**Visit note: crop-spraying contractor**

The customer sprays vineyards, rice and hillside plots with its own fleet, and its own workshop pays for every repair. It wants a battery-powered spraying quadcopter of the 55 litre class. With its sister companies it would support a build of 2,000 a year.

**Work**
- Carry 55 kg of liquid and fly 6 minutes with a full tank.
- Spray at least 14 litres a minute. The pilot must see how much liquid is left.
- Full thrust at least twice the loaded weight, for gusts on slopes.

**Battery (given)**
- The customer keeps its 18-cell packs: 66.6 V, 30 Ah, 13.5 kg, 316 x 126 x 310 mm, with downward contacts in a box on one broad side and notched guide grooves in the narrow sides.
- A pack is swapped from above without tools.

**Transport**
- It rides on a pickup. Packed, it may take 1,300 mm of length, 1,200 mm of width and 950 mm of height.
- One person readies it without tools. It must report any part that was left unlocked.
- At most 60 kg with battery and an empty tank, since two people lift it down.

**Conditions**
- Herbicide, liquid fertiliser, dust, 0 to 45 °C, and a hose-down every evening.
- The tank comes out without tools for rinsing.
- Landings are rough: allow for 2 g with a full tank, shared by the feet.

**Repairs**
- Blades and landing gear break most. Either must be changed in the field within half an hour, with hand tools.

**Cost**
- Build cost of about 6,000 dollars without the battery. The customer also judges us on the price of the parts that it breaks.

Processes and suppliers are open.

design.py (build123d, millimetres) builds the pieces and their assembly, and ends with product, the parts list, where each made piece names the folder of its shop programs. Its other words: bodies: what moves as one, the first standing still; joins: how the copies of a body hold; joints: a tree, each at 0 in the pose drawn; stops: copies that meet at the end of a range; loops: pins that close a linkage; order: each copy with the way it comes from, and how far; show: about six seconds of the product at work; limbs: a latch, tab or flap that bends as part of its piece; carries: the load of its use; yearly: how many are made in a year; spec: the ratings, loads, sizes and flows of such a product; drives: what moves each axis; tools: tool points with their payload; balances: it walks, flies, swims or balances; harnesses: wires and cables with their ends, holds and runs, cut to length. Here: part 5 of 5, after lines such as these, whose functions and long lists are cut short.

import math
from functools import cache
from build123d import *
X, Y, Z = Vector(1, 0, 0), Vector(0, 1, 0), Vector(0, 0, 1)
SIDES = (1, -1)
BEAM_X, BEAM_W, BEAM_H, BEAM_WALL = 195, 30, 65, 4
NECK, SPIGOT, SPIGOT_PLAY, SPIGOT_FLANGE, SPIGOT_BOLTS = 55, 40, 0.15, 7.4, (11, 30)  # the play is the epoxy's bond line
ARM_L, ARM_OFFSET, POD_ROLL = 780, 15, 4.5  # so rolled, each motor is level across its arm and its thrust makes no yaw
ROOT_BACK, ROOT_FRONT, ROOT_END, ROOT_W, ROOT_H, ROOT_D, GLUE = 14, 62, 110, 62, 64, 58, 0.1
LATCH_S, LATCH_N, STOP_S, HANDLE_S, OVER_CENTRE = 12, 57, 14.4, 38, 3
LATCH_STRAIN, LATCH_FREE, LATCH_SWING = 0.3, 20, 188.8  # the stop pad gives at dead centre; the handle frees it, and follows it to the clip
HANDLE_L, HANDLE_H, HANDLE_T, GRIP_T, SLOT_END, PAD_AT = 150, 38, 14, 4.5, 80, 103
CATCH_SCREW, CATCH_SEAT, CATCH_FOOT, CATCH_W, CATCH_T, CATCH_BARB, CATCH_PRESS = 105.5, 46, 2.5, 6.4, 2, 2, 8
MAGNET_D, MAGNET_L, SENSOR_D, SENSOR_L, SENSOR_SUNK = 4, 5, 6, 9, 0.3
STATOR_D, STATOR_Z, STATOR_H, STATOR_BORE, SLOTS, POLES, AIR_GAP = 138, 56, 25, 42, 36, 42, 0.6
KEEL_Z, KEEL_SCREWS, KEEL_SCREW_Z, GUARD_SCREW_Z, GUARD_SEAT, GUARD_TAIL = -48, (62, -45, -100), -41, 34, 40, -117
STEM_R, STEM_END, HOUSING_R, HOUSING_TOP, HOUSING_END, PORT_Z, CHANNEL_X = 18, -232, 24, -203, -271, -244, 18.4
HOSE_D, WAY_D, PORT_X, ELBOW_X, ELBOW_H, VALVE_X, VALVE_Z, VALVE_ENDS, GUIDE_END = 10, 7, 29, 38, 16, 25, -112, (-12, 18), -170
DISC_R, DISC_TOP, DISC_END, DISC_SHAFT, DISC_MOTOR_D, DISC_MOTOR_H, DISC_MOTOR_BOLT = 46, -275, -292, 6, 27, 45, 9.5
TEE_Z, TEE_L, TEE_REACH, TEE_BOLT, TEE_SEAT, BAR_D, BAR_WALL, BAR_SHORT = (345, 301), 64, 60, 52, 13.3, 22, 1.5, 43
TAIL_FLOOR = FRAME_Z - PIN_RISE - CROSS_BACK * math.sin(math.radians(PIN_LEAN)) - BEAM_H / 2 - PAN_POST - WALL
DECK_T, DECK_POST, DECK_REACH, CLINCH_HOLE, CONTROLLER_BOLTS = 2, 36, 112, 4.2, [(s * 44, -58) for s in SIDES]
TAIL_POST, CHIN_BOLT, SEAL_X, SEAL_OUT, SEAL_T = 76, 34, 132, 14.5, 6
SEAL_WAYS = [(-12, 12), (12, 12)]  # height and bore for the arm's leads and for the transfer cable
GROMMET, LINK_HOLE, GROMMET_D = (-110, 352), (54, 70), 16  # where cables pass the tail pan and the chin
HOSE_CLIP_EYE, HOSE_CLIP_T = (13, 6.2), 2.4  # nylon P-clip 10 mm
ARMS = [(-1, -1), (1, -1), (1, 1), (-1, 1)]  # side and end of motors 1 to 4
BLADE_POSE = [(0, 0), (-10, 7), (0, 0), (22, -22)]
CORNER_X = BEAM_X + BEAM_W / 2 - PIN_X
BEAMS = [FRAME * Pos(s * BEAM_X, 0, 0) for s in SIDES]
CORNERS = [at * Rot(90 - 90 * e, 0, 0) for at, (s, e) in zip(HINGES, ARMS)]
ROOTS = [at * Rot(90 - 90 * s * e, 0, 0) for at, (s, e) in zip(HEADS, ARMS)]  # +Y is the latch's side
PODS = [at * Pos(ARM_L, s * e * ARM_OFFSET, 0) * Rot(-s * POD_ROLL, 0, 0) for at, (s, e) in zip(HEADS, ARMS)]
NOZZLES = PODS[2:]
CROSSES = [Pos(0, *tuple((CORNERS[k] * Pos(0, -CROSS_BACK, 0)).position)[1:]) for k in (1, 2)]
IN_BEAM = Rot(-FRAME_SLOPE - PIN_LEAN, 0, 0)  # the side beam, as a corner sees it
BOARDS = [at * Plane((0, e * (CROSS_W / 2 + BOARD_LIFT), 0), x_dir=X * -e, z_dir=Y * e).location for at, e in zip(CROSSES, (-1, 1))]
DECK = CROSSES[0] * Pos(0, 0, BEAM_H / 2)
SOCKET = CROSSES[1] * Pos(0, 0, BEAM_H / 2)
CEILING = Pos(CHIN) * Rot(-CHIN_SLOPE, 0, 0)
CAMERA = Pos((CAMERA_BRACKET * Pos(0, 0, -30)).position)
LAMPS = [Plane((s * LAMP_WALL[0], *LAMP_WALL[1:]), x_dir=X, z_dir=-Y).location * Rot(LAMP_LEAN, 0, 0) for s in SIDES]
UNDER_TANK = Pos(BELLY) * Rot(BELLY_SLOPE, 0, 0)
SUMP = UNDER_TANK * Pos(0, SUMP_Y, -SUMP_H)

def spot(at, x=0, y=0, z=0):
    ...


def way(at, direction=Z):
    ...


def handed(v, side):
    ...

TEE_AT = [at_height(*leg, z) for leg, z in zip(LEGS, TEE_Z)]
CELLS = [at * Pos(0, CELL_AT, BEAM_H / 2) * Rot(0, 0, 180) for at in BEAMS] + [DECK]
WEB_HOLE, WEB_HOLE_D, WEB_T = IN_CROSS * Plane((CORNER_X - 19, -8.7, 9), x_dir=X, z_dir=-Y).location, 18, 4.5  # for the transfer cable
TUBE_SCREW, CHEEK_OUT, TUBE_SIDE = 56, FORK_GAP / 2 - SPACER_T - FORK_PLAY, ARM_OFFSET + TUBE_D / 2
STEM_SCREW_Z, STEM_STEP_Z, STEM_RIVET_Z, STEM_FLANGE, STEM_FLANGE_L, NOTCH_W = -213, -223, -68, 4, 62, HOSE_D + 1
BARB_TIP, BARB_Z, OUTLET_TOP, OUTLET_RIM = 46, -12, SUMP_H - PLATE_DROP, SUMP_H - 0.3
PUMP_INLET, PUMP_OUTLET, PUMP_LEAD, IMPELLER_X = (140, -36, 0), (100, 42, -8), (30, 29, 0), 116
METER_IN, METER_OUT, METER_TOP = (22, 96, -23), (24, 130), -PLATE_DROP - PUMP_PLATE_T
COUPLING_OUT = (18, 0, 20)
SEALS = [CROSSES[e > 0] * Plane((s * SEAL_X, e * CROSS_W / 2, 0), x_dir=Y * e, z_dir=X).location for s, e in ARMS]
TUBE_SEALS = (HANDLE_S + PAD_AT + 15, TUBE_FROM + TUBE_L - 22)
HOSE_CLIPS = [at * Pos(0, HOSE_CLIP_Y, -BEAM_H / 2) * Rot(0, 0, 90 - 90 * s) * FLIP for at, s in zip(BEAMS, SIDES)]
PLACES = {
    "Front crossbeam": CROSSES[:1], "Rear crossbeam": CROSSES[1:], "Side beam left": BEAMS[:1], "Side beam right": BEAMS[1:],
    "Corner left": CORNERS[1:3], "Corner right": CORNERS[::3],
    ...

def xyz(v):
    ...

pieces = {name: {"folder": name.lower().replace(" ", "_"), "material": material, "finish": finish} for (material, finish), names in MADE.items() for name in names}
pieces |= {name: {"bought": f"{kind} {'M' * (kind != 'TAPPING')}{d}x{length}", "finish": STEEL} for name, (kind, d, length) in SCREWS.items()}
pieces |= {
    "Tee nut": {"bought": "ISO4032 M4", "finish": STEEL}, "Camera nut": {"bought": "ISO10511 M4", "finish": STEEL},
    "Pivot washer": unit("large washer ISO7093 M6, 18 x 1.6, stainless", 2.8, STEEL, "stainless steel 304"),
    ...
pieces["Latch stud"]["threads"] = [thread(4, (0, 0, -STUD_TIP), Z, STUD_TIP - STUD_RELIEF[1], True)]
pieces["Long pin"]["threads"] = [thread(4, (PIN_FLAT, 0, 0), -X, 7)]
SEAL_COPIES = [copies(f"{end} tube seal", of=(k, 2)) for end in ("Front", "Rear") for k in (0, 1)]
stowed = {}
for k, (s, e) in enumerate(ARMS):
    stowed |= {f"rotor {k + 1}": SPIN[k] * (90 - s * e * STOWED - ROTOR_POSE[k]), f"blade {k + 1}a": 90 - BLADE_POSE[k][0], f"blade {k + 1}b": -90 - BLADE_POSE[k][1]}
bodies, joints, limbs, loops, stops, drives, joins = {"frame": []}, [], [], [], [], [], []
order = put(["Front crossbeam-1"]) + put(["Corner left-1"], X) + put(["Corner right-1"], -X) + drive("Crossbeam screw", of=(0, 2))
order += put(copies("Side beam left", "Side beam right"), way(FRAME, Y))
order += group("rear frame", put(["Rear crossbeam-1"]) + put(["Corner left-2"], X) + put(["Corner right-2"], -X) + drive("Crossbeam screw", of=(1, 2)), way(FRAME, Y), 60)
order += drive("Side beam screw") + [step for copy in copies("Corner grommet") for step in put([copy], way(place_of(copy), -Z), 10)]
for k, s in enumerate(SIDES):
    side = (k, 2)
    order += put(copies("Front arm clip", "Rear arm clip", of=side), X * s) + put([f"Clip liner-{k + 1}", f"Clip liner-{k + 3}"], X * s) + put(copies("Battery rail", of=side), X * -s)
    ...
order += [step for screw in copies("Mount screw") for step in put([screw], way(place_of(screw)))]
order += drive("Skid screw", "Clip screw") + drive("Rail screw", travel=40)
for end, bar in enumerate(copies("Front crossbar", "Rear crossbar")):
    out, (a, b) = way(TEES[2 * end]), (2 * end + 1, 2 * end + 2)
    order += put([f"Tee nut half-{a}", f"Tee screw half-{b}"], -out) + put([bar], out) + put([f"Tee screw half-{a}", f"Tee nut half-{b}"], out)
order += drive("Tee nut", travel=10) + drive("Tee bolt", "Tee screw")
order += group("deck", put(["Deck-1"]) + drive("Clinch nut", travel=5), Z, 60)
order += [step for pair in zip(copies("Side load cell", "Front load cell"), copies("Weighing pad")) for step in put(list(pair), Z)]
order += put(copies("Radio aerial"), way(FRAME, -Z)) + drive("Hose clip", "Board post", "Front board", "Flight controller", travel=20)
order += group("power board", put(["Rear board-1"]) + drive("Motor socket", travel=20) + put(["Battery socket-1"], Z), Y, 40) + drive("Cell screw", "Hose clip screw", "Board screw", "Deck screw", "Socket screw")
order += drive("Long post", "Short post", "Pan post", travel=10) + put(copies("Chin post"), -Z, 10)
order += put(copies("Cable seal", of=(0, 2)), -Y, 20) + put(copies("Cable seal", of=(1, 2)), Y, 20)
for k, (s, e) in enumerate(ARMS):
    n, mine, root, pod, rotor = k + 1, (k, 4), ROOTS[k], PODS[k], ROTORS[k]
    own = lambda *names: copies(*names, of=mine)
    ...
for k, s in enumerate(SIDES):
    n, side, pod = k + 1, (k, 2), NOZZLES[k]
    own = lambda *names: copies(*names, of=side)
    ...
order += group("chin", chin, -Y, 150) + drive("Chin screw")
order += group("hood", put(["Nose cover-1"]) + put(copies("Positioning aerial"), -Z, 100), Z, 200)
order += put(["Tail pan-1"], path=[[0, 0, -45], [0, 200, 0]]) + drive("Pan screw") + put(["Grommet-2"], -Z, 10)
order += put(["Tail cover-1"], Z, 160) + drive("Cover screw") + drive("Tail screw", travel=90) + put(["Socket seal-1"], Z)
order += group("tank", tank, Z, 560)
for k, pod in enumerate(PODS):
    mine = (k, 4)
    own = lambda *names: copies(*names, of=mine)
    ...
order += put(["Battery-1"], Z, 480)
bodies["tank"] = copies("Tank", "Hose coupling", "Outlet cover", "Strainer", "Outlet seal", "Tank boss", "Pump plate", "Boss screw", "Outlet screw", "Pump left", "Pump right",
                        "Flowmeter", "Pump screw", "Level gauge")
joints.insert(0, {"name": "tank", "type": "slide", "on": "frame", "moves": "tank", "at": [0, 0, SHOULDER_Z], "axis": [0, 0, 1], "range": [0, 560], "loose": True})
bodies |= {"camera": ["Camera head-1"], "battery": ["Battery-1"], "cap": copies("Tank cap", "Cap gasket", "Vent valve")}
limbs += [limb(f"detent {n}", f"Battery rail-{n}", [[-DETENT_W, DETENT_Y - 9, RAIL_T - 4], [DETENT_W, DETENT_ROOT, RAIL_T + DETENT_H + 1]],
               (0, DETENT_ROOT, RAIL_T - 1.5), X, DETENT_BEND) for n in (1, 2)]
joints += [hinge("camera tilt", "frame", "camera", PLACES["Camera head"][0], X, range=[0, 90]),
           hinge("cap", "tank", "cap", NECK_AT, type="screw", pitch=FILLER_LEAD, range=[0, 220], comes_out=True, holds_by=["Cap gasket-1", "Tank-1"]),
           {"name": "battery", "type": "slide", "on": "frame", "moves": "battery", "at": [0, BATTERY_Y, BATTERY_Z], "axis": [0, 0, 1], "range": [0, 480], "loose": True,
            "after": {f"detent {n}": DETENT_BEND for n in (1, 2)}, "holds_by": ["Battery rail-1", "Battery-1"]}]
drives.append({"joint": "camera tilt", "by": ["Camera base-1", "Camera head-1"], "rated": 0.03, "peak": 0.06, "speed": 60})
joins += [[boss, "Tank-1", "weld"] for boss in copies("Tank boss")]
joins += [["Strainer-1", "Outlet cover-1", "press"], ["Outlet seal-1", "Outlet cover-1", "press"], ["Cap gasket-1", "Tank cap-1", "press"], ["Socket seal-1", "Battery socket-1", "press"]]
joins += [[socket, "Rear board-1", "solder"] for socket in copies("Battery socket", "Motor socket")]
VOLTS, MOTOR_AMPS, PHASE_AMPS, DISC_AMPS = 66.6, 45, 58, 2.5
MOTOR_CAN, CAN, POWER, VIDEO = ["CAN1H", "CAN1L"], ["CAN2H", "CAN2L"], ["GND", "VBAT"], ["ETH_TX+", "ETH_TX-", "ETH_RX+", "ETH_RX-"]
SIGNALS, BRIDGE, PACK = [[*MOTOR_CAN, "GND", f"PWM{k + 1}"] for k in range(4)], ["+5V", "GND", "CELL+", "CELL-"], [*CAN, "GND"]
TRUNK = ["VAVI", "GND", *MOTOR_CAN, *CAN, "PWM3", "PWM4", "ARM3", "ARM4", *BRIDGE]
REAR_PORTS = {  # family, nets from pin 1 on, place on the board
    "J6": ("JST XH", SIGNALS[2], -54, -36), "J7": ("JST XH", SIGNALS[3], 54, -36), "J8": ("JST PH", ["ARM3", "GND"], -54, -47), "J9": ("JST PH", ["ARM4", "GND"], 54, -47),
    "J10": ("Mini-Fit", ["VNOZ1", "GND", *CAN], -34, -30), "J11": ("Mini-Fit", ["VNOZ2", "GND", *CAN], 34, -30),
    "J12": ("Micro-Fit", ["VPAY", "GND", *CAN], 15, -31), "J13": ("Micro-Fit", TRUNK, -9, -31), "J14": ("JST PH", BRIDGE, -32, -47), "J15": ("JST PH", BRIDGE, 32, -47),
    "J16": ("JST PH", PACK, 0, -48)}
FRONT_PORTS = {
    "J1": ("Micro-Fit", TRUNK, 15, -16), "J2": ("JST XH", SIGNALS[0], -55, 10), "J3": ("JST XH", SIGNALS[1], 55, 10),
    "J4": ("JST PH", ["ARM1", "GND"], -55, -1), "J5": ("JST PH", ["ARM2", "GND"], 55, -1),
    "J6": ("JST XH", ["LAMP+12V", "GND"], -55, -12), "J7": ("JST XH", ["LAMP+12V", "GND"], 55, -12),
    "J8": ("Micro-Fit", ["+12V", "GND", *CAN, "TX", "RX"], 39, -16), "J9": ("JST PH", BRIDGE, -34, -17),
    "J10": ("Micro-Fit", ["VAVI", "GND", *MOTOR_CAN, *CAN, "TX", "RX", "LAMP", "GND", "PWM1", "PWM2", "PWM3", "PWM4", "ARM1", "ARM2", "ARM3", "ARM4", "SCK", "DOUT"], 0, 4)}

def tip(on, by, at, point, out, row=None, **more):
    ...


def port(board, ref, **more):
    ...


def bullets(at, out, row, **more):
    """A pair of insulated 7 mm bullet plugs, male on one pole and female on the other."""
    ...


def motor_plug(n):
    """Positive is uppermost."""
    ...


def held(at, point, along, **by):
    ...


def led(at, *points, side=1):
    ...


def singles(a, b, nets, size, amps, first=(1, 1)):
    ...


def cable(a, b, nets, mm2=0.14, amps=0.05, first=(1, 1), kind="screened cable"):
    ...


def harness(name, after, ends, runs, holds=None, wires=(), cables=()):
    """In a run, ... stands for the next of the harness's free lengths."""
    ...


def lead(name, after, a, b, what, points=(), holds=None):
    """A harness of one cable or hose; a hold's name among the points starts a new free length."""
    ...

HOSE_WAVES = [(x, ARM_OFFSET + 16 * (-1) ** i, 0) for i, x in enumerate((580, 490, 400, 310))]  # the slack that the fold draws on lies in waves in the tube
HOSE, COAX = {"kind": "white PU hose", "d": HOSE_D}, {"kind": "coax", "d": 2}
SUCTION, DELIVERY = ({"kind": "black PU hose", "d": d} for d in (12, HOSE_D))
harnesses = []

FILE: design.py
for k, (s, e) in enumerate(ARMS):
    n, pod, root, corner, rear = k + 1, PODS[k], ROOTS[k], CORNERS[k], e > 0
    board, first = ("Rear", n + 3) if rear else ("Front", n + 1)
    outlets = {str(i + 1): xyz(spot(pod, -79, y, 36.5)) for i, y in enumerate((36, 30, 25, 23.5, 22, 20.5))}
    ends = {"esc": tip(f"Speed controller-{n}", "lead", pod, (-79, 30, 36.5), X, pins=outlets), "signal": port(board, f"J{first}"), "lock": port(board, f"J{first + 2}"),
            "sensor": tip(f"Arm sensor-{n}", "lead", root, (HANDLE_S + PAD_AT - SENSOR_D / 2, TUBE_SIDE - SENSOR_L + 2, 0), -X, Z, pitch=1.4),
            "power": motor_plug(n) if rear else bullets(spot(CROSSES[0], 0, -85, -14 * s), X * s, Y, mates=f"Transfer {n}.front")}
    holds = {"pod": held(root, (TUBE_SEALS[1], ARM_OFFSET, 0), X, by=SEAL_COPIES[k][1]), "entry": held(SEALS[k], (SEAL_OUT, SEAL_WAYS[0][0], 0), Z, by=f"Cable seal-{n}")}
    tube = led(root, (400, ARM_OFFSET, 0), (TUBE_SEALS[0], ARM_OFFSET, 0), (ROOT_BACK, ARM_OFFSET, 0))
    runs = [["esc", ..., *led(pod, (-50, 38, 28), (-28, 42, 2), (-28, 22, -9), (-52, 4, -2)), "pod"],
            {"via": ["pod", ..., *tube, *led(corner, (-45, 18, -6), side=s), "entry"], "cover": "braid"},
            ["sensor", ..., tube[-1], *led(corner, (-45, 18, -6), side=s), "entry"],
            ["entry", ..., "power"], ["entry", ..., "signal"], ["entry", ..., "lock"]]
    wires = singles("esc", "power", POWER, "AWG10", MOTOR_AMPS) + singles("sensor", "lock", [f"ARM{n}", "GND"], "AWG26", 0.01)
    cables = [cable("esc", "signal", SIGNALS[k], first=(3, 1))]
    if rear:
        m = n - 2
        ends |= {"disc": tip(f"Disc motor-{m}", "M12 power 4", pod, (0, 0, HOUSING_END + 3 + DISC_MOTOR_H), Z, Y, keyed="S-coded, 630 V", amps=12),
                 "nozzle": port(board, f"J{n + 7}", fitted_in_place=True),
                 "valve": tip(f"Check valve-{m}", "fitting", pod, (VALVE_X, 0, VALVE_Z + VALVE_ENDS[1]), Z, after=f"Check valve-{m}"),
                 "meter": tip(f"Hose coupling-{m}", "fitting", PLACES["Hose coupling"][m - 1], COUPLING_OUT, X, after="@tank")}
        holds |= {"clip": held(HOSE_CLIPS[m - 1], (HOSE_CLIP_EYE[0], 0, HOSE_CLIP_EYE[1]), Y, by=f"Hose clip-{m}")}
        runs += [["disc", ..., *led(pod, (0, 0, -60), (0, 0, -27), (-25, -6, 2)), "pod"], ["entry", ..., "nozzle"],
                 ["valve", ..., *led(pod, (STEM_FLANGE_L / 2, 0, KEEL_Z), (27, 0, -2), (-10, 0, 10)), "pod"],
                 ["pod", ..., *led(root, *HOSE_WAVES), *tube[1:], *led(corner, (-26, -8, -8), (-34, -50, -14), side=s), "clip",
                  ..., *led(Pos(), (175, 140, 462), (146, 144, 400), (125, 138, 315), side=s), "meter"]]
        wires += singles("disc", "nozzle", [f"VNOZ{m}", "GND"], "AWG16", DISC_AMPS)
        cables += [cable("disc", "nozzle", CAN, 0.34, first=(3, 3)), {**HOSE, "from": "valve", "to": "meter"}]
        lead(f"Nozzle hose {m}", f"Check valve-{m}", tip(f"Check valve-{m}", "fitting", pod, (VALVE_X, 0, VALVE_Z + VALVE_ENDS[0]), -Z),
             tip(f"Hose elbow-{m}", "fitting", pod, (ELBOW_X, 0, PORT_Z + ELBOW_H), Z), HOSE)
    harness(f"Arm {n}", f"Nozzle stem-{n - 2}" if rear else f"Stud screw-{n}", ends, runs, holds, wires, cables)
    harness(f"Phases {n}", f"Speed controller-{n}", {"esc": tip(f"Speed controller-{n}", "lead", pod, (-79, -30, 36.5), X, Y, pitch=7),
                                                     "coils": tip(f"Winding-{n}", "solder", pod, (-18, -48, STATOR_Z - 7), -Z, X, pitch=7)},
            [["esc", ..., *led(pod, (-40, -42, 24)), "coils"]], wires=[[f"{phase}{n}", f"esc.{i}", f"coils.{i}", "AWG8 silicone black", PHASE_AMPS] for i, phase in enumerate("ABC", 1)])

for n, (s, back, front) in enumerate(((1, 2, 1), (-1, 3, 0)), 1):
    hand, through_corner = ("left", "right")[n - 1], [(-88, 16, 12), tuple(WEB_HOLE.position), tuple(spot(IN_BEAM, CORNER_X - 17, -NECK - SPIGOT))]
    ends = {"rear": motor_plug(n), "front": bullets(spot(CROSSES[0], 0, -85, 14 * s), X * s, Y, mates=f"Arm {n}.power")}
    holds = {name: held(SEALS[k], (SEAL_OUT, SEAL_WAYS[1][0], 0), Z, by=f"Cable seal-{k + 1}") for name, k in (("tail", back), ("nose", front))}
    through_beam = led(CORNERS[back], *through_corner, side=s) + led(BEAMS[n - 1], (0, 0, 10)) + led(CORNERS[front], *through_corner[::-1], side=s)
    runs = [["rear", ..., "tail"], {"via": ["tail", ..., *through_beam, "nose"], "cover": "braid"}, ["nose", ..., "front"]]
    wires, cables = singles("rear", "front", POWER, "AWG10", MOTOR_AMPS), []
    if s > 0:
        ends |= {"out": port("Rear", "J13"), "in": port("Front", "J1", fitted_in_place=True)}
        runs += [["out", ..., *led(BOARDS[1], (-50, -8, 42)), "tail"], ["nose", ..., *led(BOARDS[0], (55, -22, 42)), "in"]]
        wires += singles("out", "in", TRUNK[:2], "AWG22", 0.5) + singles("out", "in", TRUNK[8:10], "AWG26", 0.01, (9, 9))
        cables += [cable("out", "in", TRUNK[2:8], first=(3, 3)), cable("out", "in", BRIDGE, first=(11, 11))]
    harness(f"Transfer {n}", "Cable seal-4", ends, runs, holds, wires, cables)

    beam, pump, under = BEAMS[n - 1], PLACES["Pump left"][0], lambda point: handed(Vector(point), s)
    lead(f"Cell {n}", "Cable seal-4", tip(f"Side load cell-{n}", "lead", CELLS[n - 1], (0, -9, 4), -Y, X, pitch=1.2), port("Rear", f"J{13 + n}"), cable("a", "b", BRIDGE),
         ["beam", *led(Pos(), (180, 285, 535), side=s), "cross", *led(Pos(), (75, 325, 520), (55, 365, 475), side=s)],
         {"beam": held(beam, (0, 200, BEAM_H / 2 + 2.3), Y, by="tape", on=f"Side beam {hand}-1"), "cross": held(SOCKET, (118 * s, 7, 2.3), X, by="tape", on="Rear crossbeam-1")})
    lead(f"Lamp {n}", "@chin", tip(f"Lamp-{n}", "lead", LAMPS[n - 1], (0, 0, 0), -Z, X, pitch=1.6), port("Front", f"J{8 - n}", fitted_in_place=True),
         cable("a", "b", ["LAMP+12V", "GND"], amps=0.4, kind="cable"), led(Pos(), (140, -358, 620), (90, -350, 618), side=s))
    lead(f"Radio aerial {n}", "@chin", tip(f"Radio aerial-{n}", "lead", PLACES["Radio aerial"][n - 1], (0, -9, -6), -Y), tip("Radio link-1", "SMA", CEILING, (14 * s, 156, -22), Y),
         COAX, led(Pos(), (160, -245, 565), (60, -258, 562), side=s))
    lead(f"Positioning aerial {n}", "Cable seal-4", tip(f"Positioning aerial-{n}", "SMA", PLACES["Positioning aerial"][n - 1], (0, 0, -42), -Z),
         tip("Flight controller-1", "SMA", DECK, (38 * s, -42, DECK_T + 14), X * s), COAX, led(Pos(), (140, -290, 690), side=s))
    lead(f"Suction {n}", "Boss screw-1", tip("Outlet cover-1", "fitting", SUMP, (s * BARB_TIP, 0, BARB_Z), X * s), tip(f"Pump {hand}-1", "fitting", pump, under(PUMP_INLET), -Y), SUCTION)
    lead(f"Delivery {n}", "Boss screw-1", tip(f"Pump {hand}-1", "fitting", pump, under(PUMP_OUTLET), X * -s), tip("Flowmeter-1", "fitting", UNDER_TANK, under(METER_IN), -Y), DELIVERY)
    lead(f"Pump {n}", "Boss screw-1", tip(f"Pump {hand}-1", "lead", pump, under(PUMP_LEAD), Y, X, pitch=1.4),
         tip("Flowmeter-1", "M12 3", UNDER_TANK, (36 * s, 120, -23), X * s, Y, keyed="B-coded, 250 V"),
         cable("a", "b", ["VPAY", "GND", f"PUMP{n}"], 0.25, 0.5, kind="cable"), led(UNDER_TANK, (95, 85, -25), side=s))

lead("Cell 3", "Cable seal-4", tip("Front load cell-1", "lead", CELLS[2], (-13, 20, 6), -X, Y, pitch=1.2), port("Front", "J9"), cable("a", "b", BRIDGE),
     led(DECK, (-70, 0, 8), (-72, -45, -15)))
lead("Level gauge", "Boss screw-1", tip("Level gauge-1", "lead", PLACES["Level gauge"][0], (0, 0, 14), Z, X, pitch=1.2), tip("Flowmeter-1", "M8 3", UNDER_TANK, (0, 104, -23), -Y, X),
     cable("a", "b", ["GAUGE+5V", "GND", "LEVEL"], kind="cable"))
lead("Payload", "Tail pan-1", tip("Flowmeter-1", "M12 4", UNDER_TANK, (-10, 140, -23), Y, X), port("Rear", "J12"), cable("a", "b", REAR_PORTS["J12"][1], 0.34, 1),
     [*led(Pos(), (-8, 275, 270)), "bar", *led(Pos(), (*GROMMET, TAIL_FLOOR), (-55, 372, 452))], {"bar": held(Pos(0, TEE_AT[1].Y, TEE_Z[1]), (-60, -BAR_D / 2 - 3, 0), X, tie="Rear crossbar-1")})
lead("Battery data", "Cable seal-4", tip("Battery socket-1", "lead", SOCKET, (0, 33, 0), -Z, X, pitch=1.2), port("Rear", "J16"), cable("a", "b", PACK), led(BOARDS[1], (4, -15, 48)))
nets = FRONT_PORTS["J10"][1]
harness("Controller", "Cable seal-4", {"fc": tip("Flight controller-1", "Micro-Fit 2x10", DECK, (0, -85, DECK_T + 13), -Y, X), "hub": port("Front", "J10")},
        [{"via": ["fc", ..., *led(DECK, (0, -135, 5), (0, -120, -32), (0, -80, -32)), "hub"], "cover": "twisted"}], wires=singles("fc", "hub", nets, "AWG26", 0.1))
plugs = [tip("Radio link-1", f"M8 {pins}", at, (0, 0, -26), -Z, X, drawn=f"Link plug-{i + 1}", keyed="by label") for i, (at, pins) in enumerate(zip(PLACES["Link plug"], (8, 4, 6)))]
lead("Camera", "Camera nut-1", plugs[0], tip("Camera base-1", "lead", CAMERA, (0, 29, -11.5), Y, X, pitch=1.2), cable("a", "b", ["+12V", "GND", "TX", "RX", *VIDEO], kind="screened twisted-pair cable"), led(CEILING, (25, 135, -95)))
lead("Radar", "Camera nut-1", plugs[1], tip("Radar-1", "lead", CEILING, (31, 56, -48), X, Y, pitch=1.2), cable("a", "b", ["+12V", "GND", *CAN]), led(CEILING, (55, 100, -85)))
lead("Link", "@chin", plugs[2], port("Front", "J8"), cable("a", "b", FRONT_PORTS["J8"][1], amps=0.9), led(CEILING, (58, 135, -88), (*LINK_HOLE, -40), (*LINK_HOLE, 0)))

TURNS = 1080
spread = {f"blade {k + 1}{letter}": -pose for k in range(4) for letter, pose in zip("ab", BLADE_POSE[k])}
running = {f"rotor {k + 1}": TURNS for k in range(4)} | {f"{what} {n}": 2 * TURNS for what in ("disc", "pump") for n in (1, 2)}
show = [{"move": {**spread, **running, "camera tilt": 80}, "light": True, "seconds": 3, "steady": True},
        {"move": {joint: angle + running.get(joint, 0) for joint, angle in stowed.items()}, "seconds": 0.8},
        {"move": {f"catch {k + 1}": CATCH_PRESS for k in range(4)}, "seconds": 0.2},
        *[{"move": {f"latch {n}": LATCH_SWING for n in pair}, "seconds": 1.2} for pair in ((3, 4), (1, 2))]]

product = {
    "name": "Agricultural spraying quadcopter", "yearly": 2000, "balances": True,
    "pieces": pieces, "bodies": bodies, "joins": joins, "joints": joints, "limbs": limbs, "loops": loops, "stops": stops, "drives": drives, "order": order,
    "harnesses": harnesses, "show": show,
    "tools": [{"on": "Tank-1", "at": [0, -35, 520], "payload_kg": 55}],
    "carries": [{"on": ["Tank-1"], "newtons": 540}],
    "spec": {"grams": 49500, "size": [None, None, 860], "volts": VOLTS, "watts": 12300, "run_hours": 0.1,
             "loads": [{"on": f"Motor mount-{k + 1}", "newtons": 590, "way": xyz(way(PODS[k]))} for k in (1, 2)],  # peak thrust, on a front and a rear arm
             "flows": [{"of": "water", "bar": 0.06, "in": xyz(spot(SUMP, z=60)), "out": xyz(spot(SUMP, s * (BARB_TIP - 2), 0, BARB_Z)), "bore": 4} for s in SIDES]
             + [{"of": "water", "bar": 1, "in": xyz(spot(at, ELBOW_X, 0, PORT_Z + ELBOW_H - 3)), "out": xyz(spot(at, CHANNEL_X, 0, HOUSING_END + 2)), "bore": 4} for at in NOZZLES]},
}
